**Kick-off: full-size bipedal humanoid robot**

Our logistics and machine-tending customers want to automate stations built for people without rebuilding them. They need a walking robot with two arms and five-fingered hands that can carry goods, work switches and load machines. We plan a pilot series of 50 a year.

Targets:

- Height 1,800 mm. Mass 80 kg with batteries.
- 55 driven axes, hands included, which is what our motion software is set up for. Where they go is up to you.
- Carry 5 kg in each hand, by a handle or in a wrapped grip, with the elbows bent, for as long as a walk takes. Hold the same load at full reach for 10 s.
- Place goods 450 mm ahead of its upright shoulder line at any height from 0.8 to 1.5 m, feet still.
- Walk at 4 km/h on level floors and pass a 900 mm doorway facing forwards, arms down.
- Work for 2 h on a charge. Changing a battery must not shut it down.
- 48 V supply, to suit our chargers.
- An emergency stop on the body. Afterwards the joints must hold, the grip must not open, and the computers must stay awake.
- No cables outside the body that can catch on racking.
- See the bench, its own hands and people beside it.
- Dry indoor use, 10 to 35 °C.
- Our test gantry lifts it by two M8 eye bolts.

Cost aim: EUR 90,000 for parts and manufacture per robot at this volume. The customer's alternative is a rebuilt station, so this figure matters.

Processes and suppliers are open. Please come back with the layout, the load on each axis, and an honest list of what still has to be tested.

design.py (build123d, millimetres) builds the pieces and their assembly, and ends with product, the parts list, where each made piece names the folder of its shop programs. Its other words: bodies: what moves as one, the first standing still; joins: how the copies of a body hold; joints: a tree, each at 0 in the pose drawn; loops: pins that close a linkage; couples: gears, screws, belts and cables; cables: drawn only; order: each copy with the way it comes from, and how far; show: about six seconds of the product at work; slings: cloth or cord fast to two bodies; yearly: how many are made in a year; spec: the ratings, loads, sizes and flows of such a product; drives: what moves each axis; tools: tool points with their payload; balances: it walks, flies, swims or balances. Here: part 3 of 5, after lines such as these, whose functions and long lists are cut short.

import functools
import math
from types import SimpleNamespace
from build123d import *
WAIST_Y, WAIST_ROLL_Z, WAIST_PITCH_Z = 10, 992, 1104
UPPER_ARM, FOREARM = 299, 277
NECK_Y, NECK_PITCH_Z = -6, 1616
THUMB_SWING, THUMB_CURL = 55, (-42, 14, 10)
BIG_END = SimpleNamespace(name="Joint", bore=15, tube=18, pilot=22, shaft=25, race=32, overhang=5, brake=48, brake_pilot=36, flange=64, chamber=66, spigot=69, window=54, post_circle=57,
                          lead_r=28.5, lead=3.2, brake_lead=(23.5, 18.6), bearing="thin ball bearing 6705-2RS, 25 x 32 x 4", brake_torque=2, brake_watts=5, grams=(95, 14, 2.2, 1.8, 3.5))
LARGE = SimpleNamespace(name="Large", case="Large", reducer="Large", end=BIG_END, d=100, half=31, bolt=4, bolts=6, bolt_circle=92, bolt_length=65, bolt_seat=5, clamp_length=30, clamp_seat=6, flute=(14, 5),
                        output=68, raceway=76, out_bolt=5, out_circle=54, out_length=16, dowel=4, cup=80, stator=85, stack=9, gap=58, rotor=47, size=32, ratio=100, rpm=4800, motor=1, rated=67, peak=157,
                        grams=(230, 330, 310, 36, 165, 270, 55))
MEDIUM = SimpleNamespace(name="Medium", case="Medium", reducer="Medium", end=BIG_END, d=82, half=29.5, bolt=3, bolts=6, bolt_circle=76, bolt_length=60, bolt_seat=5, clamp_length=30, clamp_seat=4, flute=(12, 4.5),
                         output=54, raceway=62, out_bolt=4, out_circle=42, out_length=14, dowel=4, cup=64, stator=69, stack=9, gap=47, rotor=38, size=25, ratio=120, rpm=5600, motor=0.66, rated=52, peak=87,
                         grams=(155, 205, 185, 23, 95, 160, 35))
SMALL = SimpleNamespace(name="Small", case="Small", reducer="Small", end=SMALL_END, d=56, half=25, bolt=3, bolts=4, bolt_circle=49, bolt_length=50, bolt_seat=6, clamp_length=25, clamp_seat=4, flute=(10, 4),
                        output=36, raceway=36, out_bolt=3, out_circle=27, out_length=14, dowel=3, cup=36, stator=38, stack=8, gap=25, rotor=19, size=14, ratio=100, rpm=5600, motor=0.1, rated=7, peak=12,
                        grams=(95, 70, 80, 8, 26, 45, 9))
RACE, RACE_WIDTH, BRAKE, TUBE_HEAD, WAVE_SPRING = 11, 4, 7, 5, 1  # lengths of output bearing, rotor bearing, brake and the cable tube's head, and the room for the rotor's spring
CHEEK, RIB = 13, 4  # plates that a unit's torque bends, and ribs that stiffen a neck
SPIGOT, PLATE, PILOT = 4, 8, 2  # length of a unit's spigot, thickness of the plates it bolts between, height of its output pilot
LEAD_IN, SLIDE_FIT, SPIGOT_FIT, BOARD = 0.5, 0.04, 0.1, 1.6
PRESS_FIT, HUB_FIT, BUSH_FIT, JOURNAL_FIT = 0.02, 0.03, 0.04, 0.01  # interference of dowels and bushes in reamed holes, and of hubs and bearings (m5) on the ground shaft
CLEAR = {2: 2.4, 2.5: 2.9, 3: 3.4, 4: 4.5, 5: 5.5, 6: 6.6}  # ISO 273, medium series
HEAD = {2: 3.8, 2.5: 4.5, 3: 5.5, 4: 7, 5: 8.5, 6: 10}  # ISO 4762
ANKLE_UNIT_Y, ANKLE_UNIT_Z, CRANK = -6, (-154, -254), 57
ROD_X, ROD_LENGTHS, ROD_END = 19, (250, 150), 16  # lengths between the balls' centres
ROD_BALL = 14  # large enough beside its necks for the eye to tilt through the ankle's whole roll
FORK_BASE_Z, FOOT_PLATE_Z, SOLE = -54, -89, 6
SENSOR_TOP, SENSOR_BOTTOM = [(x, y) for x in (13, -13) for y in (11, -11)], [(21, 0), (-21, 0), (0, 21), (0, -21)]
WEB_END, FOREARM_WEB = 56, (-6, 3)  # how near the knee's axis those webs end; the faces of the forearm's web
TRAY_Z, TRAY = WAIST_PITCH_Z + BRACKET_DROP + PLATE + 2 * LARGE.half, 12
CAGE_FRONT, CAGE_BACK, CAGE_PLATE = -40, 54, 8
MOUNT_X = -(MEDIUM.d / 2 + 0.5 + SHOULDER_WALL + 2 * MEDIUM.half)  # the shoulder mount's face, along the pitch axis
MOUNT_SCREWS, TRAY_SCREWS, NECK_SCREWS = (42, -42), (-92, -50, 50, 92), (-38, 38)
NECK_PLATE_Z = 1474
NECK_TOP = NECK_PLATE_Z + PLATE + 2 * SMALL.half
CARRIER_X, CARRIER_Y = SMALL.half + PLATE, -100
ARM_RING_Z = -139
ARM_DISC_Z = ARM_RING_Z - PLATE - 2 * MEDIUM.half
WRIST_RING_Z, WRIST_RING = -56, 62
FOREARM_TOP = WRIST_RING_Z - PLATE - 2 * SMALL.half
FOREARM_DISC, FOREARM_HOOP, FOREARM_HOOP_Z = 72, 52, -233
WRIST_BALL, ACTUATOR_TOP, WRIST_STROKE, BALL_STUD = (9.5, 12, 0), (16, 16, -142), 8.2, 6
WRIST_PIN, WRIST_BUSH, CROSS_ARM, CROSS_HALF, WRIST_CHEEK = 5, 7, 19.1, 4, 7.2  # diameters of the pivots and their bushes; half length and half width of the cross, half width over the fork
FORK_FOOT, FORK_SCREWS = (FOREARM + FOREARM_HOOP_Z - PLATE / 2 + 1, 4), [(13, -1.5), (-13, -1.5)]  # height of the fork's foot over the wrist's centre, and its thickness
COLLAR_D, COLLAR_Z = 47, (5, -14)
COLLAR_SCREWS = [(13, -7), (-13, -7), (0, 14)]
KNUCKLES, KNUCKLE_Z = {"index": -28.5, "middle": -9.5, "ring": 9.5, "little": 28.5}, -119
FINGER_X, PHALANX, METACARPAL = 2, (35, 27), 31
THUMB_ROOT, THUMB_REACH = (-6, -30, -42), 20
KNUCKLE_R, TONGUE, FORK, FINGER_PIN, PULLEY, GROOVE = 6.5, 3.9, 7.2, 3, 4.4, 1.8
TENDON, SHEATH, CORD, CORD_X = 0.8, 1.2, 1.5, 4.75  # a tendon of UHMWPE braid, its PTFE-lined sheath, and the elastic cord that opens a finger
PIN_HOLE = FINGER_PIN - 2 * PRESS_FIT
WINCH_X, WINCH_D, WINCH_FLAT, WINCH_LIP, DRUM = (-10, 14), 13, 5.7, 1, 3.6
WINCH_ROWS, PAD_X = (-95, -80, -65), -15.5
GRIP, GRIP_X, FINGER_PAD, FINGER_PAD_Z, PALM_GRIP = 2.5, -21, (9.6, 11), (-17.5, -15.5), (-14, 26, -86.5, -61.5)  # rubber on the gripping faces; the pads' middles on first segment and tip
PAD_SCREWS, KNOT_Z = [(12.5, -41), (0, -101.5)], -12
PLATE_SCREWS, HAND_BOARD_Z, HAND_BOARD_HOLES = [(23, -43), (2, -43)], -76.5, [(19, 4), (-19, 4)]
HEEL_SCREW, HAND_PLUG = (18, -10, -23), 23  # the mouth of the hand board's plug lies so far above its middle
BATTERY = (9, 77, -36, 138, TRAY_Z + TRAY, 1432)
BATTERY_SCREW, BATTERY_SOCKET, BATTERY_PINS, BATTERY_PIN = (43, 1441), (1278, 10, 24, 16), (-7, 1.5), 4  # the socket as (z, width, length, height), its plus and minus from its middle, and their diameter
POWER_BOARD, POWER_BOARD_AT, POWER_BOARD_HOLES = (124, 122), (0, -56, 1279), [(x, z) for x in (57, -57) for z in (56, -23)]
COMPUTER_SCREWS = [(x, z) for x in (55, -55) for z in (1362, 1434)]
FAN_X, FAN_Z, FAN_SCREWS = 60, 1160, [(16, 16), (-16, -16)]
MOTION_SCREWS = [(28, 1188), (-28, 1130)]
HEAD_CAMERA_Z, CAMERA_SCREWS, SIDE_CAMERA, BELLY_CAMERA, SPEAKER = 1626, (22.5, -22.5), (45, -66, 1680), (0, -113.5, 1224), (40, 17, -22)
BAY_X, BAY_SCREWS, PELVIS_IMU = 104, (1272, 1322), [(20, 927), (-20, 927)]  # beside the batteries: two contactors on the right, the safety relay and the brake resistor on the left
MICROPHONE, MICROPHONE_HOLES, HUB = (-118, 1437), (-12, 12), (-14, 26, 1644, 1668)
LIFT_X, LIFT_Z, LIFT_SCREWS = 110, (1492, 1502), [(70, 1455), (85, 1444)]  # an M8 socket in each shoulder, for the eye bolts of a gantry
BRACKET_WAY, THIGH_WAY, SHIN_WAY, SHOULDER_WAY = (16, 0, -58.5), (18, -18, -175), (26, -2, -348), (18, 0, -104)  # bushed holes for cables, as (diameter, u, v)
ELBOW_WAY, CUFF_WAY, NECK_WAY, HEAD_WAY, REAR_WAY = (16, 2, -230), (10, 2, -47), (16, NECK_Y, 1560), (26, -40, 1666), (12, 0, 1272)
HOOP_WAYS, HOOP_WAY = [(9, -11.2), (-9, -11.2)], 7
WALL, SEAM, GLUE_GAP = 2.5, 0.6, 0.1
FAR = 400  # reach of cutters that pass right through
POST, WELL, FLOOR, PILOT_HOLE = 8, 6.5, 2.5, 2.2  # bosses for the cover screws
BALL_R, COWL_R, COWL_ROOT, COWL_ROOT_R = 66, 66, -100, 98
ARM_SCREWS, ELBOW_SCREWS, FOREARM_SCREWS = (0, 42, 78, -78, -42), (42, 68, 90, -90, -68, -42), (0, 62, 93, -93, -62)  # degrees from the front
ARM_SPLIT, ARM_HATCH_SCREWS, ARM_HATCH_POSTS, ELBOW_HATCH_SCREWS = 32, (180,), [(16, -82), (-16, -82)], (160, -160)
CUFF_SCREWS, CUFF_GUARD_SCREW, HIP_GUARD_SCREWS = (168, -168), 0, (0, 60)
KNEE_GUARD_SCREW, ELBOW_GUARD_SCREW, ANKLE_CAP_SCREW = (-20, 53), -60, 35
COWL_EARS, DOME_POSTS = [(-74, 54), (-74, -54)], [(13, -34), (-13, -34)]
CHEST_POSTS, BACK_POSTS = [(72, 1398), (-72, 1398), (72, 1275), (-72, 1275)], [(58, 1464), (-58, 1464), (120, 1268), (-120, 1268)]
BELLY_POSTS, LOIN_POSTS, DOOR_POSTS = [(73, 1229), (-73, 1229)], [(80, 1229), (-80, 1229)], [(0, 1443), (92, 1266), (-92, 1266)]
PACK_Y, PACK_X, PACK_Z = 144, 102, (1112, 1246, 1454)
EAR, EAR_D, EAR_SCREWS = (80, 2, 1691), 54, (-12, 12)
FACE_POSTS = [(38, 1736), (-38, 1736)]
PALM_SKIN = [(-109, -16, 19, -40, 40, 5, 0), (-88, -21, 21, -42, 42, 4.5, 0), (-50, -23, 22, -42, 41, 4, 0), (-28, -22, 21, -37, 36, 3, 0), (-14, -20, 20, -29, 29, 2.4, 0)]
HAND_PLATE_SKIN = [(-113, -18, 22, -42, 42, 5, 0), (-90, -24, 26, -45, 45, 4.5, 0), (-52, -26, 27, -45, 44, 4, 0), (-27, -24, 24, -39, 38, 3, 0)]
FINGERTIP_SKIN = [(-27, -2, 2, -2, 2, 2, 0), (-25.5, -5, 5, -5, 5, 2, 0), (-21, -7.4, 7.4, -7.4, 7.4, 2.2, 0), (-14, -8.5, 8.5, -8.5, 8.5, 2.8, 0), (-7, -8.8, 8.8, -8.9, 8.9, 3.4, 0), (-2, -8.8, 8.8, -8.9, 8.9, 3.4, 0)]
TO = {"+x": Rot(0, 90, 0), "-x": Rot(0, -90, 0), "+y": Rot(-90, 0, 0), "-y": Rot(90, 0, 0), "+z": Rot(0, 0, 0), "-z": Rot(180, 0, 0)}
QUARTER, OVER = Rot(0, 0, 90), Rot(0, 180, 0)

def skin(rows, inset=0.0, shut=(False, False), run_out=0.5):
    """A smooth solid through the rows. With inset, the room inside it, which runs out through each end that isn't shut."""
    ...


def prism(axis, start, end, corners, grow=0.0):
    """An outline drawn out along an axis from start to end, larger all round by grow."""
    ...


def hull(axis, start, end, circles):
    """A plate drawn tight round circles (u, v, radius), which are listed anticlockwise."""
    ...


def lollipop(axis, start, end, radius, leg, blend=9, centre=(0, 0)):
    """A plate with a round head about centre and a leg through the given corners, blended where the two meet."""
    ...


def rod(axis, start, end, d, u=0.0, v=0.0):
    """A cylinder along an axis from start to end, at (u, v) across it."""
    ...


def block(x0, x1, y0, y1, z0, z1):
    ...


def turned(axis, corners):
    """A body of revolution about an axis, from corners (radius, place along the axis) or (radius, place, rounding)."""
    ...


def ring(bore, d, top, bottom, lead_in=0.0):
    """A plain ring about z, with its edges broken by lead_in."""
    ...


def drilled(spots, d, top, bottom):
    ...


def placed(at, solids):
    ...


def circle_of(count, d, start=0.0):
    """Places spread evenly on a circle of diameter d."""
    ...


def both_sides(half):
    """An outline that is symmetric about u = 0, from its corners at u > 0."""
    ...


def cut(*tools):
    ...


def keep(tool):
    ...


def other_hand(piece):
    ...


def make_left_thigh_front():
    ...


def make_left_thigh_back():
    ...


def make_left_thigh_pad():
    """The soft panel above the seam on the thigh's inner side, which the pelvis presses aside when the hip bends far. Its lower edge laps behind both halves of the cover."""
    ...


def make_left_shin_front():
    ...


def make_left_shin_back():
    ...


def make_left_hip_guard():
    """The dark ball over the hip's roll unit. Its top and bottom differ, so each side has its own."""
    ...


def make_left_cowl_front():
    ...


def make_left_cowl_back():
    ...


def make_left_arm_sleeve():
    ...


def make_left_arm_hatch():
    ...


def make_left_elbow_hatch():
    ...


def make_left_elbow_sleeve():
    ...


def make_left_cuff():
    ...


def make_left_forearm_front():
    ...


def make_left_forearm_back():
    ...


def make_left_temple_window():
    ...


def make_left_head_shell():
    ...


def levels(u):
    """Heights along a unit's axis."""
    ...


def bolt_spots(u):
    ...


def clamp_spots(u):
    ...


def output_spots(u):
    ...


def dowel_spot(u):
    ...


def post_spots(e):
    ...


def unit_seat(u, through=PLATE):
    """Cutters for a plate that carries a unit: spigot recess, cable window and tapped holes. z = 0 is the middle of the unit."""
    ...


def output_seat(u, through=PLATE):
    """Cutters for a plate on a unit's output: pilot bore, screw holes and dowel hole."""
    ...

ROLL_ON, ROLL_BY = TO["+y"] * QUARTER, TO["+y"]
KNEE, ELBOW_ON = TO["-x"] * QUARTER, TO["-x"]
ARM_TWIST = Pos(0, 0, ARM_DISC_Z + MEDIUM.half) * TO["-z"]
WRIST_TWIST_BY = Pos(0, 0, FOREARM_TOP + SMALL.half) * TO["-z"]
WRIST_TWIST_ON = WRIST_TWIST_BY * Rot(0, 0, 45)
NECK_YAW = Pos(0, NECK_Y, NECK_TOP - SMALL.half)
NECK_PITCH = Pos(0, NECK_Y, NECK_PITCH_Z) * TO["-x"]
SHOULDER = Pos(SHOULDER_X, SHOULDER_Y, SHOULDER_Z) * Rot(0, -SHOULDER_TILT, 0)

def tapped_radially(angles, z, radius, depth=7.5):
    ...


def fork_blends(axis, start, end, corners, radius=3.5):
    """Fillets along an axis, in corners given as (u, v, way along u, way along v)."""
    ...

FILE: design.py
def make_lifting_block():
    """It ties the cage's frames together, and reaches over the shoulder's cowl. y = 0 is the middle of the cage."""
    half, (low, top), ((x0, z0), (x1, z1)) = (CAGE_BACK - CAGE_FRONT) / 2, LIFT_Z, LIFT_SCREWS
    with BuildPart() as part:
        add(hull("y", -half, half, [(x0, z0, 5), (x1, z1, 5)]))
        add(prism("y", -16, 16, [(x0 - 5, z0), (x1 + 5, z1), (94, 1462, 20), (94, low, 3.2), (LIFT_X + 10, low), (LIFT_X + 10, top), (80, top, 6), (x0, 1480, 20)]))
        keep(prism("z", 0, 2000, [(0, -half), (LIFT_X - 10, -half), (LIFT_X - 10, -16), (LIFT_X + 10, -16, 9.5), (LIFT_X + 10, 16, 9.5), (LIFT_X - 10, 16), (LIFT_X - 10, half), (0, half)]))
        cut(rod("z", low, top, 8, LIFT_X), *(rod("y", s * half, s * (half - 13), 5, x, z) for x, z in LIFT_SCREWS for s in (1, -1)))
    return part.part


def bay_screws():
    return [(s * BAY_X, z) for s in (1, -1) for z in BAY_SCREWS]


def cage_screws():
    """(x, z, thread) of the screws through both cage frames."""
    mounts = [(SHOULDER * Pos(MOUNT_X - PLATE / 2, 0, z)).position for z in MOUNT_SCREWS]
    lifts = [(s * x, z, 5) for x, z in LIFT_SCREWS for s in (1, -1)]
    return [(x, TRAY_Z + TRAY / 2, 5) for x in TRAY_SCREWS] + lifts + [(s * p.X, p.Z, 4) for p in mounts for s in (1, -1)] + [(x, NECK_PLATE_Z + PLATE / 2, 4) for x in NECK_SCREWS]


def cage_frame(y, windows, holes):
    edge = [(54, TRAY_Z, 7), (64, 1219, 7), (92, 1219, 7), (129, 1268, 10), (112, 1335, 30), (98, 1446, 20), (52, NECK_PLATE_Z + PLATE, 10)]
    with BuildPart() as part:
        add(prism("y", y, y + CAGE_PLATE, both_sides(edge)))
        cut(*(prism("y", y, y + CAGE_PLATE, [(x0, z0, 6), (x1, z0, 6), (x1, z1, 6), (x0, z1, 6)]) for x0, x1, z0, z1 in windows))
        cut(*(rod("y", y, y + CAGE_PLATE, CLEAR[d], x, z) for x, z, d in cage_screws()), *(rod("y", y, y + CAGE_PLATE, d, x, z) for spots, d in holes for x, z in spots))
    return part.part


def make_front_frame():
    windows = [(-50, 50, 1262, 1342), (-44, 44, 1356, 1466), (64, 88, 1290, 1384), (-88, -64, 1290, 1384)]
    board = [(x, z + POWER_BOARD_AT[2]) for x, z in POWER_BOARD_HOLES]
    return cage_frame(CAGE_FRONT - CAGE_PLATE, windows, [(CHEST_POSTS, CLEAR[3]), (BELLY_POSTS + board + bay_screws(), 3), (COMPUTER_SCREWS, 4)])

def make_rear_frame():
    x0, x1, _, _, z0, z1 = BATTERY
    windows = [(x0 - 0.5, x1 + 0.5, z0, z1 + 1), (-x1 - 0.5, 0.5 - x0, z0, z1 + 1)]
    latches = [(s * BATTERY_SCREW[0], BATTERY_SCREW[1]) for s in (1, -1)]
    return cage_frame(CAGE_BACK, windows, [(BACK_POSTS + LOIN_POSTS + DOOR_POSTS + bay_screws(), 3), (latches, 4), ([REAR_WAY[1:]], REAR_WAY[0])])


def make_neck_link():
    h, top = SMALL.half, NECK_TOP + PLATE
    with BuildPart() as part:
        add(hull("z", NECK_TOP, top, [(0, NECK_Y, 19), (h + PLATE, NECK_Y - 13, 0), (h + PLATE, NECK_Y + 13, 0)]))
        add(hull("x", h, h + PLATE, [(NECK_Y, NECK_PITCH_Z, 28.5), (NECK_Y - 13, top, 0), (NECK_Y + 13, top, 0)]))
        cut(*placed(NECK_YAW, output_seat(SMALL)), *placed(NECK_PITCH, unit_seat(SMALL)), rod("x", h, FAR, *NECK_WAY))
    return part.part


def make_head_carrier():
    """A cheek on the neck's pitch unit, the upright for display and cameras, and bars for the ears and the side cameras."""
    x, y, (_, ear_y, ear_z) = CARRIER_X, CARRIER_Y, EAR
    with BuildPart() as part:
        add(hull("x", -x, -SMALL.half, [(NECK_Y, NECK_PITCH_Z, 20), (ear_y + 18, ear_z - 5, 0), (ear_y + 18, ear_z + 5, 0), (y + 6, 1716, 0), (y + 6, 1640, 0)]))
        add(block(-45, 45, y, y + 6, 1606, 1744))
        fillet([edge for edge in part.edges().filter_by(Axis.X) if edge.length < PLATE + 1 and edge.center().Y < y + 7], 5.5)
        add([block(-SMALL.half, x, ear_y - 18, ear_y + 18, ear_z - 5, ear_z + 5), block(-45, 45, -70, -62, 1674, 1686)])
        cut(*placed(NECK_PITCH, output_seat(SMALL)), rod("x", -FAR, -SMALL.half, *HEAD_WAY))
        cut(*(rod("x", s * x, s * (x - 9), 3, ear_y + dy, ear_z) for s in (1, -1) for dy in EAR_SCREWS))
        cut(*(rod("y", y, y + 6, CLEAR[3], a, z) for a, z in FACE_POSTS), *(rod("y", y, y + 6, 18, 0, z) for z in (HEAD_CAMERA_Z, 1685)))
        cut(*(rod("y", y, y + 6, CLEAR[3], a, HEAD_CAMERA_Z) for a in CAMERA_SCREWS))
    return part.part


def make_shoulder_bracket():
    h, r, low = MEDIUM.half, MEDIUM.d / 2, ARM_RING_Z - PLATE
    with BuildPart() as part:
        add(hull("y", h, h + PLATE, [(0, 0, 28), (-21, -46, 0), (21, -46, 0)]))
        add(block(-21, 21, h, h + PLATE, -46, ARM_RING_Z))
        add(block(-21, 21, h - RIB, h, -COWL_R - 4, ARM_RING_Z).cut(prism("y", 0, h, both_sides([(12, 0), (12, ARM_RING_Z + 12, 11)]))))
        add(hull("z", ARM_RING_Z, low, [(0, 0, r), (21, h + PLATE, 0), (8, r, 0), (-8, r, 0), (-21, h + PLATE, 0)]))
        cut(*placed(ROLL_BY, output_seat(MEDIUM)), *placed(ARM_TWIST, unit_seat(MEDIUM)))
        cut(*tapped_radially(ARM_SCREWS + ARM_HATCH_SCREWS, low + PLATE / 2, r, 9), *(rod("y", 0, FAR, 2.5, x, z) for x, z in ARM_HATCH_POSTS))
        cut(*(rod("y", h, FAR, 3, x, z) for x, z in DOME_POSTS), rod("y", h, FAR, *SHOULDER_WAY))
    return part.part


def make_elbow_link():
    h, r, low = MEDIUM.half, MEDIUM.d / 2, ARM_DISC_Z - PLATE
    with BuildPart() as part:
        add(rod("z", ARM_DISC_Z, low, MEDIUM.d))
        add(lollipop("x", h, h + PLATE, r + 3, [(-21, low), (-21, -UPPER_ARM), (21, -UPPER_ARM), (21, low)], 7, (0, -UPPER_ARM)))
        cut(*placed(ARM_TWIST, output_seat(MEDIUM)), *placed(Pos(0, 0, -UPPER_ARM) * ELBOW_ON, unit_seat(MEDIUM)))
        cut(*tapped_radially(ELBOW_SCREWS + ELBOW_HATCH_SCREWS, low + PLATE / 2, r), rod("y", r - 4, FAR, 2.5, h + PLATE / 2, -UPPER_ARM))
        cut(Pos(0, 0, -UPPER_ARM) * Rot(ELBOW_GUARD_SCREW, 0, 0) * rod("y", r - 4, FAR, 2.5, h + PLATE / 2), rod("x", h, FAR, *ELBOW_WAY))
    return part.part


def make_forearm_bracket():
    h, r = MEDIUM.half, MEDIUM.d / 2 + 3
    with BuildPart() as part:
        add(lollipop("x", -h - PLATE, -h, r, [(-40, 0), (-12, WRIST_RING_Z + 4, 6), (-12, WRIST_RING_Z), (18, WRIST_RING_Z), (18, WRIST_RING_Z + 4, 6), (40, 0)], 6))
        add(hull("z", WRIST_RING_Z, WRIST_RING_Z - PLATE, [(0, 0, WRIST_RING / 2), (-h - PLATE, 18, 0), (-h - PLATE, -12, 0)]))
        cut(*placed(KNEE, output_seat(MEDIUM)), *placed(WRIST_TWIST_ON, unit_seat(SMALL)))
        cut(*tapped_radially((*CUFF_SCREWS, CUFF_GUARD_SCREW), WRIST_RING_Z - PLATE / 2, WRIST_RING / 2), rod("y", r - 7, FAR, 2.5, -h - PLATE / 2), rod("x", -FAR, -h, *CUFF_WAY))
    return part.part


def fork_foot():
    return both_sides([(19, -WRIST_CHEEK, 3.2), (19, WRIST_CHEEK, 3.2)])


def make_forearm_frame():
    """A disc on the twist unit, a web for the wrist's two actuators, and a hoop for the covers with the seat of the wrist's fork."""
    top, hoop, (x, y, z), seat = FOREARM_TOP - PLATE, (FOREARM_HOOP_Z + PLATE / 2, FOREARM_HOOP_Z - PLATE / 2), ACTUATOR_TOP, FORK_FOOT[0] - FOREARM
    with BuildPart() as part:
        add(rod("z", FOREARM_TOP, top, FOREARM_DISC))
        add(block(-20, 20, *FOREARM_WEB, hoop[0], top))
        add(fork_blends("y", *FOREARM_WEB, [(s * 20, level, s, way) for s in (1, -1) for level, way in ((top, -1), (hoop[0], 1))], 4.2))
        add([block(s * (x - 3.5), s * 20, FOREARM_WEB[1], y - BALL_STUD, z - 7, z + 7) for s in (1, -1)])
        add(rod("z", *hoop, FOREARM_HOOP) & block(-FAR, FAR, -FAR, 6.5, 0, -FAR))
        cut(prism("z", seat, hoop[1], fork_foot(), SLIDE_FIT), *drilled(FORK_SCREWS, 5, seat, seat + 11))
        cut(*placed(WRIST_TWIST_BY, output_seat(SMALL)), prism("y", *FOREARM_WEB, both_sides([(11.5, top, 4.2), (11.5, top - 13, 4.2)])), *(rod("y", -FAR, FAR, 20, 0, h) for h in (-172, -204)))
        cut(*drilled(HOOP_WAYS, HOOP_WAY, *hoop), *(rod("y", -FAR, FAR, CLEAR[3], s * x, z) for s in (1, -1)))
        cut(*tapped_radially(FOREARM_SCREWS, top + PLATE / 2, FOREARM_DISC / 2), *tapped_radially(FOREARM_SCREWS, FOREARM_HOOP_Z, FOREARM_HOOP / 2))
    return part.part


def make_wrist_fork():
    """Drawn from the wrist's centre. The root of its slot is round."""
    (top, thick), slot = FORK_FOOT, CROSS_HALF + 0.1
    with BuildPart() as part:
        add(prism("z", top - thick, top, fork_foot()))
        add(prism("y", -WRIST_CHEEK, WRIST_CHEEK, both_sides([(5, -5, 4.9), (5, top - thick)])))
        add(fork_blends("y", -WRIST_CHEEK, WRIST_CHEEK, [(s * 5, top - thick, s, -1) for s in (1, -1)], 3.1))
        cut(prism("x", -10, 10, both_sides([(slot, -10), (slot, 22.5, slot - 0.05)])), rod("y", -FAR, FAR, WRIST_PIN - PRESS_FIT), *drilled(FORK_SCREWS, CLEAR[5], top - thick, top))
    return part.part


def make_wrist_cross():
    with BuildPart() as part:
        add([prism("y", -CROSS_HALF, CROSS_HALF, both_sides([(CROSS_ARM, -4.5, 1.5), (CROSS_ARM, 4.5, 1.5)])), rod("y", -CROSS_HALF, CROSS_HALF, 12)])
        fillet([edge for edge in part.edges().filter_by(Axis.Y) if 3 < abs(edge.center().X) < 5], 4.2)
        cut(rod("y", -FAR, FAR, WRIST_BUSH - PRESS_FIT), *(rod("x", s * FAR, s * (CROSS_ARM - 8.5), WRIST_PIN - PRESS_FIT) for s in (1, -1)))
    return part.part


def make_wrist_collar():
    top, low = COLLAR_Z
    x, y, _ = WRIST_BALL
    with BuildPart() as part:
        add(rod("z", top, low, COLLAR_D))
        pocket = (rod("z", top, low + 3, COLLAR_D - 5) & block(-CROSS_ARM - 0.2, CROSS_ARM + 0.2, -FAR, y + BALL_STUD, -FAR, FAR)).solid()
        cut(pocket.fillet(3.2, [edge for edge in pocket.edges().filter_by(Axis.Z) if edge.center().Y > y]))
        cut(*(block(s * 13.5, s * FAR, 5, FAR, -2, top) for s in (1, -1)))  # room for the actuators' rods
        cut(prism("z", -4, top, both_sides([(16.2, 5, 3.2), (16.2, y + BALL_STUD, 3.2)])))  # seat of their balls
        cut(rod("x", -FAR, FAR, WRIST_BUSH - PRESS_FIT), rod("y", -FAR, 0, CLEAR[WRIST_PIN]), *drilled(COLLAR_SCREWS, CLEAR[3], low, low + 3), rod("z", low, low + 3, 9, 0, -9))
        cut(*(rod("y", y + BALL_STUD, FAR, CLEAR[3], s * x) for s in (1, -1)), *(rod("y", y + BALL_STUD + FLOOR, FAR, 5.8, s * x) for s in (1, -1)))
    return part.part


# ---------------------------------------------------------------- Hand; a finger's joint lies along y at the origin, and it closes toward -x

def finger_section(grow, radius):
    return both_sides([(KNUCKLE_R + grow, -FORK - grow, radius), (KNUCKLE_R + grow, FORK + grow, radius)])


def finger_skin(top, bottom):
    return prism("z", top, bottom, both_sides([(8.7, -8.7, 6), (8.7, 8.7, 6)]))


def tongue():
    """The upper end of a segment: an eye that runs in the fork above, with a groove for the tendons."""
    eye = hull("y", -TONGUE, TONGUE, [(0, 0, 6), (-6, -8, 0), (6, -8, 0)])
    return eye.cut(rod("y", -GROOVE, GROOVE, 20).cut(rod("y", -FORK, FORK, 2 * PULLEY - TENDON)), rod("y", -FORK, FORK, FINGER_PIN + 0.2))


def fork_cutters(at):
    return placed(at, [block(-20, 20, -TONGUE - 0.2, TONGUE + 0.2, 7, -20), rod("y", -20, 20, PIN_HOLE)])


def knuckle_room():
    return rod("y", -FORK - 0.2, FORK + 0.2, 2 * KNUCKLE_R + 0.5)


def tendon_ways(top, bottom):
    """For the tendons and their sheaths on the palm's side, and for the cord on the back."""
    return [prism("z", top, bottom, [(s * x, y, 0.6) for x, y in ((3.6, -GROOVE), (5.6, -GROOVE), (5.6, GROOVE), (3.6, GROOVE))]) for s in (1, -1)]


def knot_hole(z, reach=PULLEY):
    """Comes in from the palm's side and opens a tendon's way for its knot."""
    return rod("x", -20, reach, 3, 0, z)


def phalanx(length):
    with BuildPart() as part:
        add(hull("y", -FORK, FORK, [(0, -length, KNUCKLE_R), (KNUCKLE_R, -7, 0), (-KNUCKLE_R, -7, 0)]))
        keep(prism("z", 10, -FAR, finger_section(0.01, 2.4)))
        add(tongue())
        cut(*fork_cutters(Pos(0, 0, -length)), *tendon_ways(-5, 6 - length))
    return part.part


def phalanx_sleeve(length):
    with BuildPart() as part:
        add(finger_skin(-2.5, 2.5 - length))
        keep(prism("y", -10, 10, [(10, 0), (1.5, 0), (-10, -11.5), (-10, 11.5 - length), (1.5, -length), (10, -length)]))
        cut(prism("z", 0, -length, finger_section(GLUE_GAP, 2.5)), knuckle_room())
    return part.part


def make_first_phalanx():
    with BuildPart() as part:
        add(phalanx(PHALANX[0]))
        cut(knot_hole(KNOT_Z, 1.5 - PULLEY), knot_hole(11 - PHALANX[0]))
    return part.part


def make_second_phalanx():
    """The tendon that couples the fingertip crosses over in it."""
    with BuildPart() as part:
        add(phalanx(PHALANX[1]))
        cut(prism("y", -1, 1, [(PULLEY, -7), (PULLEY, -12), (-PULLEY, 7 - PHALANX[1]), (-PULLEY, 12 - PHALANX[1])]), knot_hole(KNOT_Z, 1.5 - PULLEY))
    return part.part


def finger_pad(z, grow=0.0, reach=GRIP):
    half_width, half_length = (size / 2 for size in FINGER_PAD)
    return prism("x", -KNUCKLE_R, -KNUCKLE_R - reach, both_sides([(half_width, z - half_length, 3), (half_width, z + half_length, 3)]), grow)


def make_finger_pad():
    with BuildPart() as part:
        add(finger_pad(0))
    return part.part


def make_first_finger_sleeve():
    with BuildPart() as part:
        add(phalanx_sleeve(PHALANX[0]))
        cut(finger_pad(FINGER_PAD_Z[0], GLUE_GAP, 10))
    return part.part


def make_second_finger_sleeve():
    return phalanx_sleeve(PHALANX[1])


def make_fingertip():
    with BuildPart() as part:
        add(skin(FINGERTIP_SKIN))
        cut(finger_pad(FINGER_PAD_Z[1], GLUE_GAP, 10))
        keep(prism("y", -10, 10, [(10, 0), (1.5, 0), (-10, -11.5), (-10, -FAR), (10, -FAR)]))
        cut(prism("z", 0, -7, finger_section(0.2, 2.5)), knuckle_room())
        add(tongue())
        cut(*tendon_ways(-5, KNOT_Z - 2), knot_hole(KNOT_Z - 2))
    return part.part


def make_thumb_base():
    with BuildPart() as part:
        add(hull("z", -TONGUE, TONGUE, [(0, 0, 5.5), (5, -TONGUE, 0), (5, TONGUE, 0)]))
        add(hull("y", -TONGUE, TONGUE, [(THUMB_REACH, 0, 6), (5, TONGUE, 0), (5, -TONGUE, 0)]))
        core = [rod("y", -FORK, FORK, 2 * PULLEY - TENDON, THUMB_REACH), block(0, THUMB_REACH, -FORK, FORK, 0.8, 2.2)]
        cut(rod("z", -9, 9, FINGER_PIN + 0.2), rod("y", -9, 9, FINGER_PIN + 0.2, THUMB_REACH), block(3.2, FAR, -GROOVE, GROOVE, -9, 9).cut(*core))
        cut(rod("y", -9, 9, 3.2, PULLEY + 0.2, -1))  # the eye through which the thumb's sheaths come in
    return part.part


def make_thumb_metacarpal():
    with BuildPart() as part:
        add(turned("z", [(0, 13), (14, 13, 12), (15, -6, 20), (10, 3 - METACARPAL, 2), (0, 3 - METACARPAL)]))
        add(hull("y", -FORK, FORK, [(0, -METACARPAL, KNUCKLE_R), (KNUCKLE_R, -20, 0), (-KNUCKLE_R, -20, 0)]) & prism("z", 0, -FAR, finger_section(0.01, 2.4)))
        cut(prism("y", -20, 20, [(-1.5, -METACARPAL), (-20, 18.5 - METACARPAL), (-20, -METACARPAL)]).cut(block(-KNUCKLE_R, 0, -FORK, FORK, 0, -FAR)), block(-KNUCKLE_R, -20, -20, 20, 7 - METACARPAL, -FAR))
        cut(prism("y", -TONGUE - 0.2, TONGUE + 0.2, [(7, -7, 6), (7, 20), (-20, 20), (-20, -7)]), rod("y", -20, 20, PIN_HOLE))
        cut(*fork_cutters(Pos(0, 0, -METACARPAL)), *tendon_ways(-5, 6 - METACARPAL), knot_hole(KNOT_Z, 1.5 - PULLEY))
    return part.part


def winch_spots():
    """(y, z) of the twelve winches: a row for the fingers' roots, one for their middles, one for the thumb."""
    return [(y, z) for z in WINCH_ROWS for y in KNUCKLES.values()]


def winch_case(play=0.0):
    """It lies between a lip of the palm and the hand board, and its flat keeps it from turning."""
    return rod("x", WINCH_X[0] + WINCH_LIP, WINCH_X[1], WINCH_D + 2 * play) & block(-FAR, FAR, -FAR, FAR, -FAR, WINCH_FLAT + play)


THUMB = Pos(THUMB_ROOT) * Rot(0, 0, 270 - THUMB_SWING)


def thumb_room():
    x, y, z = THUMB_ROOT
    swing = Pos(x, y, z) * turned("z", [(0, 4.1), (6.3, 4.1), (6.3, 10), (12, 16), (60, 16), (60, -33), (24, -33), (6.3, -11), (6.3, -4.1), (0, -4.1)])
    return [swing & block(-FAR, x + 9, -FAR, y + 14, -FAR, 0), *(THUMB * Rot(0, 0, turn) * Pos(THUMB_REACH, 0, 0) * Rot(0, THUMB_CURL[0], 0) * rod("z", 0, -60, 31) for turn in (0, THUMB_SWING - 90))]


def pad_outline(grow):
    return [(-38.5 - grow, -104 - grow, 4), (35 + grow, -104 - grow, 4), (35 + grow, -36 + grow, 8), (-16 - grow, -36 + grow, 4), (-16 - grow, -54 + grow, 4), (-38.5 - grow, -54 + grow, 4)]


@functools.cache
def make_left_palm():
    with BuildPart() as part:
        add(skin(PALM_SKIN))
        for y in KNUCKLES.values():
            at = Pos(FINGER_X, y, KNUCKLE_Z)
            add(at * (hull("y", -FORK, FORK, [(0, 0, KNUCKLE_R), (KNUCKLE_R, 14, 0), (-KNUCKLE_R, 14, 0)]) & prism("z", 20, -20, finger_section(0.01, 2.4))))
            cut(*fork_cutters(at)[:1], at * rod("y", -FORK, FORK, PIN_HOLE), block(-14, FINGER_X + 6, y - GROOVE, y + GROOVE, -102.5, KNUCKLE_Z + 6))
        cut(prism("x", -30, WINCH_X[0], pad_outline(0)).cut(*(rod("x", -30, 0, 5.5, y, z) for y, z in PAD_SCREWS)), prism("x", -30, PAD_X, pad_outline(1.5)))
        cut(*(rod("x", -30, -6, 1.7, y, z) for y, z in PAD_SCREWS))
        cut(*(rod("x", 6, 30, CORD + 0.3, y, -105) for y in KNUCKLES.values()), rod("x", 0, 30, CORD + 0.3, THUMB_ROOT[1] - 6, THUMB_ROOT[2]))  # the elastic cords are knotted behind these
        cut(prism("x", WINCH_X[1], 30, both_sides([(36, -103, 4), (36, -50, 4)])), *(Pos(0, y, z) * winch_case(0.1) for y, z in winch_spots()))
        cut(*(rod("x", *WINCH_X, 8, y, z) for y, z in winch_spots()))
        x, y, z = HEEL_SCREW
        cut(rod("x", x - 9, x, 1.7, y, z), rod("x", x, 30, 4.8, y, z))
        cut(block(-30, WINCH_X[0], -33, -16, -50, -55))  # for the thumb's tendons
        cut(*thumb_room(), rod("z", -10, -54, PIN_HOLE, *THUMB_ROOT[:2]))
        cut(prism("y", -13, -5, [(-4, -10), (4, -10), (4, -28), (18, -40), (18, -52), (10, -52), (-4, -40)]), block(WINCH_X[1], 30, -13, 11, -51, -45))  # cable way, and room before the board's plug
        cut(*drilled(COLLAR_SCREWS, PILOT_HOLE, -10, -26), *(rod("x", -30, 30, 2.5, y, z) for y, z in PLATE_SCREWS), *(rod("x", -30, 11, 5, y, z) for y, z in PLATE_SCREWS))
        cut(*(rod("x", 14, 30, 6.4, y, z) for y, z in PLATE_SCREWS), *(rod("x", 6, 30, 1.7, y, HAND_BOARD_Z + z) for y, z in HAND_BOARD_HOLES))
    return part.part


def palm_grip(grow=0.0, reach=GRIP):
    y0, y1, z0, z1 = PALM_GRIP
    return prism("x", GRIP_X, GRIP_X - reach, [(y0, z0, 5), (y1, z0, 5), (y1, z1, 5), (y0, z1, 5)], grow)


def make_palm_grip():
    with BuildPart() as part:
        add(palm_grip())
    return part.part


@functools.cache
def make_left_palm_pad():
    with BuildPart() as part:
        add(prism("x", -30, PAD_X, pad_outline(1.5 - GLUE_GAP)))
        keep(skin(PALM_SKIN, -1))
        cut(*thumb_room(), block(-30, PAD_X - 2.5, -FAR, FAR, -60.5, -59.5), block(-30, PAD_X - 2.5, -FAR, FAR, -88.5, -87.5), palm_grip(GLUE_GAP, 10))
        cut(*(rod("x", -30, PAD_X, CLEAR[2], y, z) for y, z in PAD_SCREWS), *(rod("x", -30, PAD_X - 2, 4.8, y, z) for y, z in PAD_SCREWS))
    return part.part


@functools.cache
def make_left_hand_plate():
    with BuildPart() as part:
        add(skin(HAND_PLATE_SKIN))
        keep(prism("x", 6, FAR, [(-46, -109, 10), (46, -109, 10), (43, -30, 16), (-41, -30, 20)]))
        cut(skin(PALM_SKIN, -0.2))
        add([rod("x", 14, 23, 6, y, z) for y, z in PLATE_SCREWS])
        cut(*(rod("x", 14, 22, 1.7, y, z) for y, z in PLATE_SCREWS))
    return part.part


def make_hand_board():
    with BuildPart() as part:
        add(prism("z", 0, BOARD, both_sides([(35, -26, 4), (35, 26, 4)])))
        cut(*drilled(HAND_BOARD_HOLES, 2.4, 0, BOARD))
    return part.part


def battery_holes():
    return [(s * BATTERY_SCREW[0], BATTERY_SOCKET[0] + z - POWER_BOARD_AT[2]) for s in (1, -1) for z in BATTERY_PINS]


def make_power_board():
    w, h = POWER_BOARD
    with BuildPart() as part:
        add(prism("z", 0, BOARD, both_sides([(w / 2, -h / 2, 3), (w / 2, h / 2, 3)])))
        cut(*drilled(POWER_BOARD_HOLES, 3.2, 0, BOARD), *drilled(battery_holes(), BATTERY_PIN + 0.2, 0, BOARD))
    return part.part


# ---------------------------------------------------------------- Bought parts

def cap_screw(d, length, head=None):
    """ISO 4762, or DIN 7984 with a lower head."""
    r, h = HEAD[d] / 2, head or d
    with BuildPart() as part:
        add(turned("z", [(0, h), (r - 0.08 * d, h), (r, h - 0.1 * d), (r, 0), (d / 2, 0), (d / 2, 0.12 * d - length), (0.38 * d, -length), (0, -length)]))
        cut(prism("z", h, 0.45 * h, circle_of(6, 0.95 * d)))
    return part.part


def tapping_screw(d, length):
    with BuildPart() as part:
        add(turned("z", [(0, 0.83 * d), (0.62 * d, 0.83 * d), (0.95 * d, 0.45 * d), (0.95 * d, 0), (d / 2, 0), (d / 2, 0.8 * d - length), (0.1 * d, -length), (0, -length)]))
    return part.part


def dowel(d, length):
    with BuildPart() as part:
        add(turned("z", [(0, length), (0.4 * d, length), (d / 2, length - 0.3), (d / 2, 0.3), (0.4 * d, 0), (0, 0)]))
    return part.part


def pull_dowel(d, length):
    """DIN 7979 D: hardened, with a thread in its outer end to draw it."""
    with BuildPart() as part:
        add(dowel(d, length))
        cut(rod("z", length, length - 6, 2.5))
    return part.part


def plain_bush(bore, d, length):
    with BuildPart() as part:
        add(ring(bore + SLIDE_FIT, d, length, 0, 0.2))
    return part.part


def make_shoulder_screw():
    """ISO 7379, 10 x 10 with an M8 thread; z = 0 is the shoulder's end."""
    with BuildPart() as part:
        add(turned("z", [(0, 17), (7.5, 17), (8, 16.5), (8, 10), (4.98, 10), (4.98, 0), (4, 0), (4, -12), (3.2, -13), (0, -13)]))
        cut(prism("z", 17, 13, circle_of(6, 5.8)))
    return part.part


def make_flanged_bush():
    with BuildPart() as part:
        add(turned("z", [(5.02, 0.05), (9, 0.05), (9, 1), (6 + BUSH_FIT / 2, 1), (6 + BUSH_FIT / 2, 9), (5.02, 9)]))
    return part.part


def eye(ball, d, width, axis):
    """A ring that holds a ball of that diameter."""
    r, h = ball / 2 + 0.03, width / 2
    lip = math.sqrt(r * r - h * h)
    edges = [*Wire.make_polygon([(lip, 0, h), (d / 2, 0, h), (d / 2, 0, -h), (lip, 0, -h)], close=False).edges(), Edge.make_three_point_arc((lip, 0, -h), (r, 0, 0), (lip, 0, h))]
    return TO["+" + axis] * Solid.revolve(Face(Wire(edges)), 360, Axis.Z)


def make_rod_end():
    with BuildPart() as part:
        add([eye(ROD_BALL, 20, 6, "x"), rod("z", -8, -ROD_END - 12, 6), rod("z", 4 - ROD_END, -ROD_END, 10)])
    return part.part


def make_rod_end_ball():
    with BuildPart() as part:
        add([Solid.make_sphere(ROD_BALL / 2), rod("z", -9, 9, 8.5)])
        cut(rod("z", -9, 9, 6.1))
    return part.part


def make_foot_sensor():
    top, low = FORK_BASE_Z - PLATE, FOOT_PLATE_Z + PLATE
    with BuildPart() as part:
        add(turned("z", [(0, top), (26, top), (26, top - 6), (28, top - 6), (28, low), (0, low)]))
        cut(*drilled(SENSOR_TOP, 5, top, top - 9.5), *drilled(SENSOR_BOTTOM, 5, low, low + 9))
    return part.part


def make_wrist_actuator():
    """z = 0 is its upper ball; the brake sits on top of the case."""
    with BuildPart() as part:
        add([eye(8, 10.4, 2.6, "y"), block(-2.5, 2.5, -1.3, 1.3, -4.2, -12), rod("z", -11, -20, 11), rod("z", -20, -74, 18)])
        cut(rod("z", -40, -74, 4.06))
    return part.part


def make_wrist_actuator_rod():
    """z = 0 is its lower ball."""
    with BuildPart() as part:
        add([eye(8, 10.4, 2.6, "y"), block(-1.8, 1.8, -1.3, 1.3, 4.2, 13), rod("z", 12, 84, 4)])
    return part.part


def make_wrist_ball():
    with BuildPart() as part:
        add([Solid.make_sphere(4), rod("y", 0, BALL_STUD, 4.5), rod("y", BALL_STUD - 1.2, BALL_STUD, 7)])
        cut(rod("y", -1, BALL_STUD, 3))
    return part.part


def make_finger_winch():
    with BuildPart() as part:
        add([winch_case(), rod("x", WINCH_X[0], WINCH_X[0] + WINCH_LIP, 7)])
        cut(rod("x", WINCH_X[0], WINCH_X[0] + 6, 3.06))
    return part.part


def make_winch_drum():
    x = WINCH_X[0]
    with BuildPart() as part:
        add(turned("x", [(0, x + 5.9), (1.5, x + 5.9), (1.5, x - 0.2), (DRUM / 2, x - 0.2), (DRUM / 2, x - 3.6), (3.4, x - 3.6), (3.4, x - 4.4), (0, x - 4.4)]))
    return part.part


def casing(x0, x1, y0, y1, z0, z1, radius=3):
    return prism("y", y0, y1, [(x0, z0, radius), (x1, z0, radius), (x1, z1, radius), (x0, z1, radius)])


def flanged(spots, y, way, d, body):
    """A cased unit on a thin flange with screw holes, whose back lies at y."""
    xs, zs = [x for x, _ in spots], [z for _, z in spots]
    with BuildPart() as part:
        add([body, casing(min(xs) - 5, max(xs) + 5, y, y + way * 2, min(zs) - 5, max(zs) + 5)])
        cut(*(rod("y", y, y + way * 2, CLEAR[d], x, z) for x, z in spots))
    return part.part


def battery_nose(y0, y1, grow=0.0):
    z, width, length, _ = BATTERY_SOCKET
    return casing(1 - width / 2 - grow, width / 2 - 1 + grow, y0, y1, z + 1 - length / 2 - grow, z + length / 2 - 1 + grow, 1)


def battery_pins(y0, y1):
    return [rod("y", y0, y1, BATTERY_PIN, 0, BATTERY_SOCKET[0] + z) for z in BATTERY_PINS]


def make_battery():
    """Screwed home, its floating plug stands 8 mm deep in the socket on the power board."""
    x0, x1, y0, y1, z0, z1 = BATTERY
    half, face, tip = (x1 - x0) / 2, CAGE_BACK + CAGE_PLATE, POWER_BOARD_AT[1] + BATTERY_SOCKET[3] - 8
    with BuildPart() as part:
        add([casing(-half, half, y0, y1, z0, z1, 6), block(-26, 26, face, face + 4, z1 - 1, BATTERY_SCREW[1] + 6), battery_nose(tip, y0)])
        cut(rod("y", face, FAR, CLEAR[4], 0, BATTERY_SCREW[1]), casing(-24, 24, y1 - 12, y1, z1 - 50, z1 - 30, 8), *battery_pins(tip, y0 - 3))
    return part.part


def make_battery_socket():
    y = POWER_BOARD_AT[1]
    mouth = y + BATTERY_SOCKET[3]
    with BuildPart() as part:
        add(battery_nose(y, mouth, 1))
        cut(battery_nose(mouth - 8.5, mouth, 0.15))
        add(battery_pins(y - BOARD - 1, mouth - 0.5))
    return part.part


def make_ai_computer():
    face = CAGE_FRONT - CAGE_PLATE
    body = casing(-49, 49, face - 48, face, 1355, 1441).cut(*(block(x - 2, x + 2, -FAR, face - 26, 0, 2000) for x in range(-42, 43, 7)))
    return flanged(COMPUTER_SCREWS, face, -1, 4, body)


def bay_unit(depth):
    """It stands toward +y on a frame at y = 0."""
    low, high = BAY_SCREWS
    return flanged([(0, low), (0, high)], 0, 1, 3, casing(-12, 12, 0, depth, low + 5, high - 5))


def make_contactor():
    return bay_unit(34)


def make_safety_relay():
    return bay_unit(40)


def make_brake_resistor():
    with BuildPart() as part:
        add(bay_unit(24))
        cut(*(block(x - 1, x + 1, 19, 24, 0, 2000) for x in (-6, -2, 2, 6)))
    return part.part


def make_microphone():
    y, z = MICROPHONE
    with BuildPart() as part:
        add(casing(-18, 18, y, y + 4, z - 4, z + 4, 1))
        cut(*(rod("y", y, y + 1, 1.5, x, z) for x in MICROPHONE_HOLES))
    return part.part


def make_usb_hub():
    x0, x1, z0, z1 = HUB
    with BuildPart() as part:
        add(casing(x0, x1, CARRIER_Y + 6, CARRIER_Y + 14, z0, z1, 2))
    return part.part


def make_pelvis_imu():
    face, (x, z) = WAIST_Y + LARGE.half + PLATE, PELVIS_IMU[0]
    return flanged(PELVIS_IMU, face, 1, 3, casing(5 - x, x - 5, face, face + 12, z - 8, z + 8))


def make_motion_computer():
    with BuildPart() as part:
        add(casing(-36, 36, PACK_Y - WALL - 24, PACK_Y - WALL, 1122, 1196))
        cut(*(rod("y", PACK_Y - WALL - 7, PACK_Y, 3, x, z) for x, z in MOTION_SCREWS))
    return part.part


def make_fan():
    with BuildPart() as part:
        add(casing(-20, 20, -10, 0, -20, 20))
        cut(rod("y", -10, 0, 37), *(rod("y", -10, 0, PILOT_HOLE, x, z) for x, z in FAN_SCREWS))
        add([rod("y", -10, 0, 16), *(Rot(0, a, 0) * block(0, 19, -8, -2, -0.6, 0.6) for a in range(0, 360, 45))])
    return part.part


def make_stop_button():
    with BuildPart() as part:
        add(turned("y", [(0, -24), (8, -24), (8, 0), (11, 0), (11, 3), (7, 3), (7, 8), (14, 8), (14, 13, 4), (0, 14)]))
    return part.part


def make_power_button():
    with BuildPart() as part:
        add(turned("y", [(0, -24), (8, -24), (8, 0), (9.5, 0), (9, 1.5), (6.5, 1.5), (6.5, 1), (0, 1)]))
    return part.part


def make_reset_button():
    return make_power_button()


def make_charge_socket():
    with BuildPart() as part:
        add(turned("y", [(0, -24), (8, -24), (8, 0), (9.5, 0), (9.5, 2), (5.5, 2), (5.5, -10), (0, -10)]))
    return part.part


def camera(width, height, depth, lenses):
    """It looks along -y from y = 0."""
    with BuildPart() as part:
        add(casing(-width / 2, width / 2, 0, depth, -height / 2, height / 2))
        cut(*(rod("y", 0, 1, height / 2.5, x) for x in lenses))
    return part.part


def make_chest_camera():
    return camera(124, 24, 22, (-36, 0, 36))

def make_depth_camera():
    with BuildPart() as part:
        add(camera(96, 18, 14, (-25, 25)))
        cut(*(rod("y", 9, 14, 3, x) for x in CAMERA_SCREWS))
    return part.part


def make_panel_nut():
    with BuildPart() as part:
        add(prism("z", 0, 4, circle_of(6, 22)))
        cut(rod("z", 0, 4, 16))
    return part.part


def make_side_camera():
    return camera(16, 16, 14, (0,))


def make_display():
    with BuildPart() as part:
        add(casing(-48, 48, CARRIER_Y - 6, CARRIER_Y, 1658, 1712))
    return part.part


def make_speaker():
    with BuildPart() as part:
        add(turned("y", [(0, 2), (8, 3), (15, 0), (17, 0), (17, 3), (10, 8), (10, 14), (0, 14)]))
    return part.part


def bushing(d):
    """Snaps into a cable's hole in a plate; z = 0 is the plate's face."""
    r, end = d / 2 - 0.05, -PLATE - 0.8
    with BuildPart() as part:
        add(turned("z", [(r - 0.8, 0.8, 0.7), (r + 1.2, 0.8), (r + 1.2, 0), (r, 0), (r, -PLATE), (r + 0.4, -PLATE), (r - 0.2, end), (r - 0.8, end)]))
        cut(*(Rot(0, 0, a) * block(-d, d, -0.6, 0.6, -1.5, end) for a in (0, 60, 120)))
    return part.part


def make_cable_clip():
    """It sticks to a plate at z = 0 and grips a cable that runs along y."""
    with BuildPart() as part:
        add(prism("y", -4, 4, both_sides([(5, 0), (5, 1), (3.2, 1), (3.2, 6.6, 2)])))
        cut(prism("y", -4, 4, both_sides([(2.2, 1, 0.5), (2.2, 5.6, 1)])), block(-0.6, 0.6, -4, 4, 5, 7))
    return part.part


def make_spacer():
    with BuildPart() as part:
        add(ring(3.2, 6, 0, -(CAGE_FRONT - CAGE_PLATE - POWER_BOARD_AT[1])))
    return part.part


# ---------------------------------------------------------------- The right side

def make_right_thigh_front():
    return other_hand(make_left_thigh_front())


def make_right_thigh_back():
    return other_hand(make_left_thigh_back())


def make_right_thigh_pad():
    return other_hand(make_left_thigh_pad())


def make_right_shin_front():
    return other_hand(make_left_shin_front())


def make_right_shin_back():
    return other_hand(make_left_shin_back())


def make_right_hip_guard():
    return other_hand(make_left_hip_guard())


def make_right_cowl_front():
    return other_hand(make_left_cowl_front())


def make_right_cowl_back():
    return other_hand(make_left_cowl_back())


def make_right_arm_sleeve():
    return other_hand(make_left_arm_sleeve())


def make_right_arm_hatch():
    return other_hand(make_left_arm_hatch())


def make_right_elbow_hatch():
    return other_hand(make_left_elbow_hatch())


def make_right_elbow_sleeve():
    return other_hand(make_left_elbow_sleeve())


def make_right_cuff():
    return other_hand(make_left_cuff())


def make_right_forearm_front():
    return other_hand(make_left_forearm_front())


def make_right_forearm_back():
    return other_hand(make_left_forearm_back())


def make_right_temple_window():
    return other_hand(make_left_temple_window())


def make_right_head_shell():
    return other_hand(make_left_head_shell())


def make_right_palm():
    return other_hand(make_left_palm())


def make_right_palm_pad():
    return other_hand(make_left_palm_pad())


def make_right_hand_plate():
    return other_hand(make_left_hand_plate())


# ---------------------------------------------------------------- Putting it together

PLACES, BODIES, JOINS, ORDER, JOINTS, COUPLES, LOOPS, DRIVES, TOOLS, SLINGS, CABLES = {}, {"pelvis": []}, [], [], [], [], [], [], [], [], []
UNITS, FRAMES, WORLD = {}, {}, Location()
SIDES = {1: "left", -1: "right"}


def point(at, *local):
    return [round(v, 3) for v in (at * Pos(*local or (0, 0, 0))).position]


def toward(at, way):
    """One of a frame's own axes, such as "-y", in the robot's frame."""
    return [round(v, 6) for v in (at * TO[way] * Pos(0, 0, 1)).position - at.position]


def handed(side, at):
    """A place on the left as it is, or its mirror image on the right."""
    p, turn = at.position, at.orientation
    return at if side > 0 else Location((-p.X, p.Y, p.Z), (turn.X, -turn.Y, -turn.Z))


def put(piece, body, at):
    PLACES.setdefault(piece, []).append(at)
    BODIES.setdefault(body, []).append(f"{piece}-{len(PLACES[piece])}")
    return BODIES[body][-1]


class Bench:
    """A sub-assembly, with the order in which its pieces go in. It starts from one piece."""

    def __init__(self, name, piece, body, at):
        self.name, self.base = name, put(piece, body, at)
        self.steps = [{"put": [self.base]}]

    def step(self, copies, at, way, travel):
        """They come from one of the axes of at; several ways and travels are the moves from their place outward."""
        if isinstance(way, str):
            self.steps.append({"put": copies, "from": toward(at, way), "travel": travel})
        else:
            self.steps.append({"put": copies, "path": [[length * v for v in toward(at, w)] for w, length in zip(way, travel)]})

    def fit(self, piece, body, at, way, travel, **joins):
        copy = put(piece, body, at)
        self.step([copy], at, way, travel)
        JOINS.extend([copy, other, kind] for kind, other in joins.items())
        return copy

    def screws(self, size, body, seats):
        """Each seat has its origin under the head, and z pointing out of the hole."""
        copies = [put(size, body, at) for at in seats]
        for way in dict.fromkeys(tuple(toward(at, "+z")) for at in seats):
            self.steps.append({"put": [c for c, at in zip(copies, seats) if tuple(toward(at, "+z")) == way], "from": list(way), "travel": float(size.split("x")[-1]) + 6})
        return copies

    def line(self, frame, body, at, hole, way, face):
        """Snaps a bushing into a cable's hole, from the side of a plate that faces way."""
        d, u, v = hole
        self.fit(f"Bushing {d}", body, at * Pos((face, u, v) if "x" in way else (u, face, v)) * TO[way], "+z", PLATE + 3, snap=frame)

    def clip(self, frame, body, at, spot, way):
        """Sticks a clip to the side of a plate that faces way, for a cable that runs down the limb."""
        self.fit("Cable clip", body, at * Pos(spot) * TO[way] * (QUARTER if "x" in way else WORLD), "+z", 10, glue=frame)

    def mount(self, other, at, way, travel):
        ORDER.append({"group": other.name, "steps": other.steps})
        self.step(["@" + other.name], at, way, travel)


def hinge(name, on, moves, at, way, limits=None, **more):
    JOINTS.append({"name": name, "type": "hinge", "on": on, "moves": moves, "at": point(at), "axis": toward(at, way), **({"range": list(limits)} if limits else {}), **more})


def on_y(at, spots, y, way):
    """Screw seats at (x, z) on a face at y, with the heads toward way."""
    return [at * Pos(x, y, z) * TO[way] for x, z in spots]


def on_z(at, spots, z, way="+z"):
    return [at * Pos(x, y, z) * TO[way] for x, y in spots]


def round_about(at, angles, z, radius):
    return [at * Rot(0, 0, a) * Pos(0, -radius - FLOOR, z) * TO["-y"] for a in angles]


def via(body, at, *corners):
    return [(body, (at * Pos(corner)).position) for corner in corners]


def cable(d, *stretches, finish="black rubber"):
    """Lays a cable through corners, each of them rounded to a little over three diameters."""
    corners = [corner for stretch in stretches for corner in stretch]
    ways = [(b - a).normalized() for (_, a), (_, b) in zip(corners, corners[1:])]
    through = [(*corners[0], ways[0])]
    for (body, corner), before, after in zip(corners[1:], ways, ways[1:]):
        leg = 3.05 * d * math.tan(math.radians(before.get_angle(after)) / 2)
        for p, way in ((corner - before * leg, before), (corner + after * leg, after))[leg < 0.05:]:
            through.append((body, p, way))
    through.append((*corners[-1], ways[-1]))
    CABLES.append({"d": d, "finish": finish, "through": [[body, [round(v, 2) for v in p], [round(v, 4) for v in way]] for body, p, way in through]})


def joint_unit(bench, u, name, parent, child, on, by, clock=0, travel=80):
    """Builds a joint unit and bolts it to the parent's frame. on and by are its middle as parent and child see it; clock turns it by whole bolt holes, so that its plug faces its cable."""
    e, z, size, spinning, on = u.end, levels(u), u.name, name + " rotor", on * Rot(0, 0, clock)
    face, out = on * Pos(0, 0, u.half), by * Pos(0, 0, u.half)
    unit = Bench(name + " unit", size + " housing", parent, face)

    def bearing(holder, body, at, way):
        rings = [put(f"{e.name} rotor bearing {part}", owner, at) for part, owner in (("outer", body), ("inner", spinning))]
        holder.step(rings, face, way, 30)
        return rings

    brake = [put(f"{e.name} brake {part}", body, face * Pos(0, 0, z.bulkhead)) for part, body in (("magnet", parent), ("disc", spinning))]
    unit.step(brake, face, "+z", 40)
    winding = unit.fit(size + " stator", parent, face * Pos(0, 0, z.middle), "+z", 35, glue=unit.base)
    shaft = Bench(name + " rotor shaft", size + " rotor shaft", spinning, face)
    magnets = shaft.fit(size + " rotor", spinning, face * Pos(0, 0, z.middle), "+z", 50, glue=shaft.base)
    unit.mount(shaft, face, "+z", 45)
    dish = unit.fit(u.case + " shield", parent, face, "+z", 40)
    outer, inner = bearing(unit, parent, face * Pos(0, 0, z.web - RACE_WIDTH), "+z")
    JOINS.extend([[outer, dish, "glue"], [inner, shaft.base, "press"], [brake[1], shaft.base, "press"]])
    wave = unit.fit(u.reducer + " wave generator", spinning, face, "+z", 30, press=shaft.base)  # pressed on in the open, before the rest of the reducer goes over it
    bearing(unit, child, out * Pos(0, 0, z.race), "+z")
    unit.fit(e.name + " wave spring", child, out * Pos(0, 0, z.race + RACE_WIDTH), "+z", 10)
    unit.fit(u.case + " O-ring", parent, face * Pos(0, 0, z.shield - 0.5), "+z", 30)
    gear = [put(f"{u.reducer} {part}", body, at) for part, body, at in (("bearing outer ring", parent, face), ("circular spline", parent, face), ("bearing inner ring", child, out), ("flexspline", child, out))]
    unit.step(gear, face, "+z", 30)
    unit.screws(f"Screw M3x{u.clamp_length}", parent, on_z(face, clamp_spots(u), -u.clamp_seat))
    tube = unit.fit(size + " cable tube", child, out, "+z", 75, glue=gear[2])
    unit.fit(f"Dowel {u.dowel}x10", child, out * Pos(*dowel_spot(u), -5), "+z", 10, press=gear[2])
    unit.fit(e.name + " motor encoder ring", spinning, face * Pos(0, 0, z.motor_ring), "-z", 12, glue=shaft.base)
    unit.fit(e.name + " output encoder ring", child, out * Pos(0, 0, z.output_ring), "-z", 8, glue=tube)  # the board passes over it
    if e is BIG_END:
        unit.fit("Gap pad", parent, face * Pos(0, 0, z.floor), "-z", 12, glue=unit.base)
    board = unit.fit(e.name + " driver board", parent, face * Pos(0, 0, z.board - BOARD), "-z", 12)
    if e is BIG_END:
        unit.fit("Bus plug", parent, face * Pos(0, 0, z.board - BOARD), "-z", 12, solder=board)
    unit.fit(e.name + " cover", parent, face * Pos(0, 0, z.end), "-z", 8)
    unit.screws("Screw M2x10", parent, on_z(face, post_spots(e), z.board - BOARD - 2, "-z"))
    bench.mount(unit, face, "+z", travel)
    bench.screws(f"Screw M{u.bolt}x{u.bolt_length}", parent, on_z(face, bolt_spots(u), -u.bolt_seat))
    hinge(spinning, parent, spinning, on, "+z")
    DRIVES.append({"joint": name, "by": [winding, magnets], "rated": u.rated, "peak": u.peak, "speed": 6 * u.rpm // u.ratio, "brake": True})
    cable(e.lead + 0.3, via(parent, face, (e.lead_r, 0, z.middle - u.stack / 2 - e.overhang), (e.lead_r, 0, z.board)))  # phases and thermistor
    cable(1, via(parent, face, (*e.brake_lead, z.bulkhead), (*e.brake_lead, z.board)))  # brake
    UNITS[name] = SimpleNamespace(u=u, name=name, parent=parent, child=child, on=on, by=by, face=face, out=out, gear=[*gear, wave])
    return UNITS[name]


def axis(unit, at, way, limits, **more):
    """The joint that a unit turns."""
    hinge(unit.name, unit.parent, unit.child, at, way, limits, **more)
    same = sum(a * b for a, b in zip(toward(at, way), toward(unit.on, "+z")))
    COUPLES.append({"follows": unit.name + " rotor", "drive": unit.name, "ratio": -unit.u.ratio * round(same), "between": [unit.gear[4], unit.gear[3]], "unit": True})


def output_screws(bench, unit, grip=PLATE, size=None):
    u = unit.u
    bench.screws(size or f"Screw M{u.out_bolt}x{u.out_length}", unit.child, on_z(unit.out, output_spots(u), grip))


def shells(bench, name, body, at, spots, tab, length):
    """A cover in two halves, screwed together through the frame."""
    for half, way in (("front", "-y"), ("back", "+y")):
        bench.fit(f"{name} {half}", body, at, way, 200)
    bench.screws(f"Tapping screw 2.9x{length}", body, on_y(at, spots, tab + FLOOR, "+y"))


def side_cap(bench, piece, body, at, seat, rim):
    bench.fit(piece, body, at, "+x", 25)
    bench.screws("Screw M2.5x8", body, on_y(at, [(seat - PLATE / 2, 0)], rim + FLOOR, "+y"))


def aimed(start, end):
    """A frame at start, with z toward end and x near the robot's."""
    z = (Vector(end) - Vector(start)).normalized()
    return Plane(start, Vector(1, 0, 0) - z * z.X, z).location


def crank_angle(centre, heel, length):
    """How far a crank stands above the horizontal, when its rod of that length reaches the heel; all in (y, z)."""
    dy, dz = heel[0] - centre[0], heel[1] - centre[1]
    span = math.hypot(dy, dz)
    return math.degrees(math.atan2(dz, dy) + math.acos((CRANK ** 2 + span ** 2 - length ** 2) / (2 * CRANK * span)))
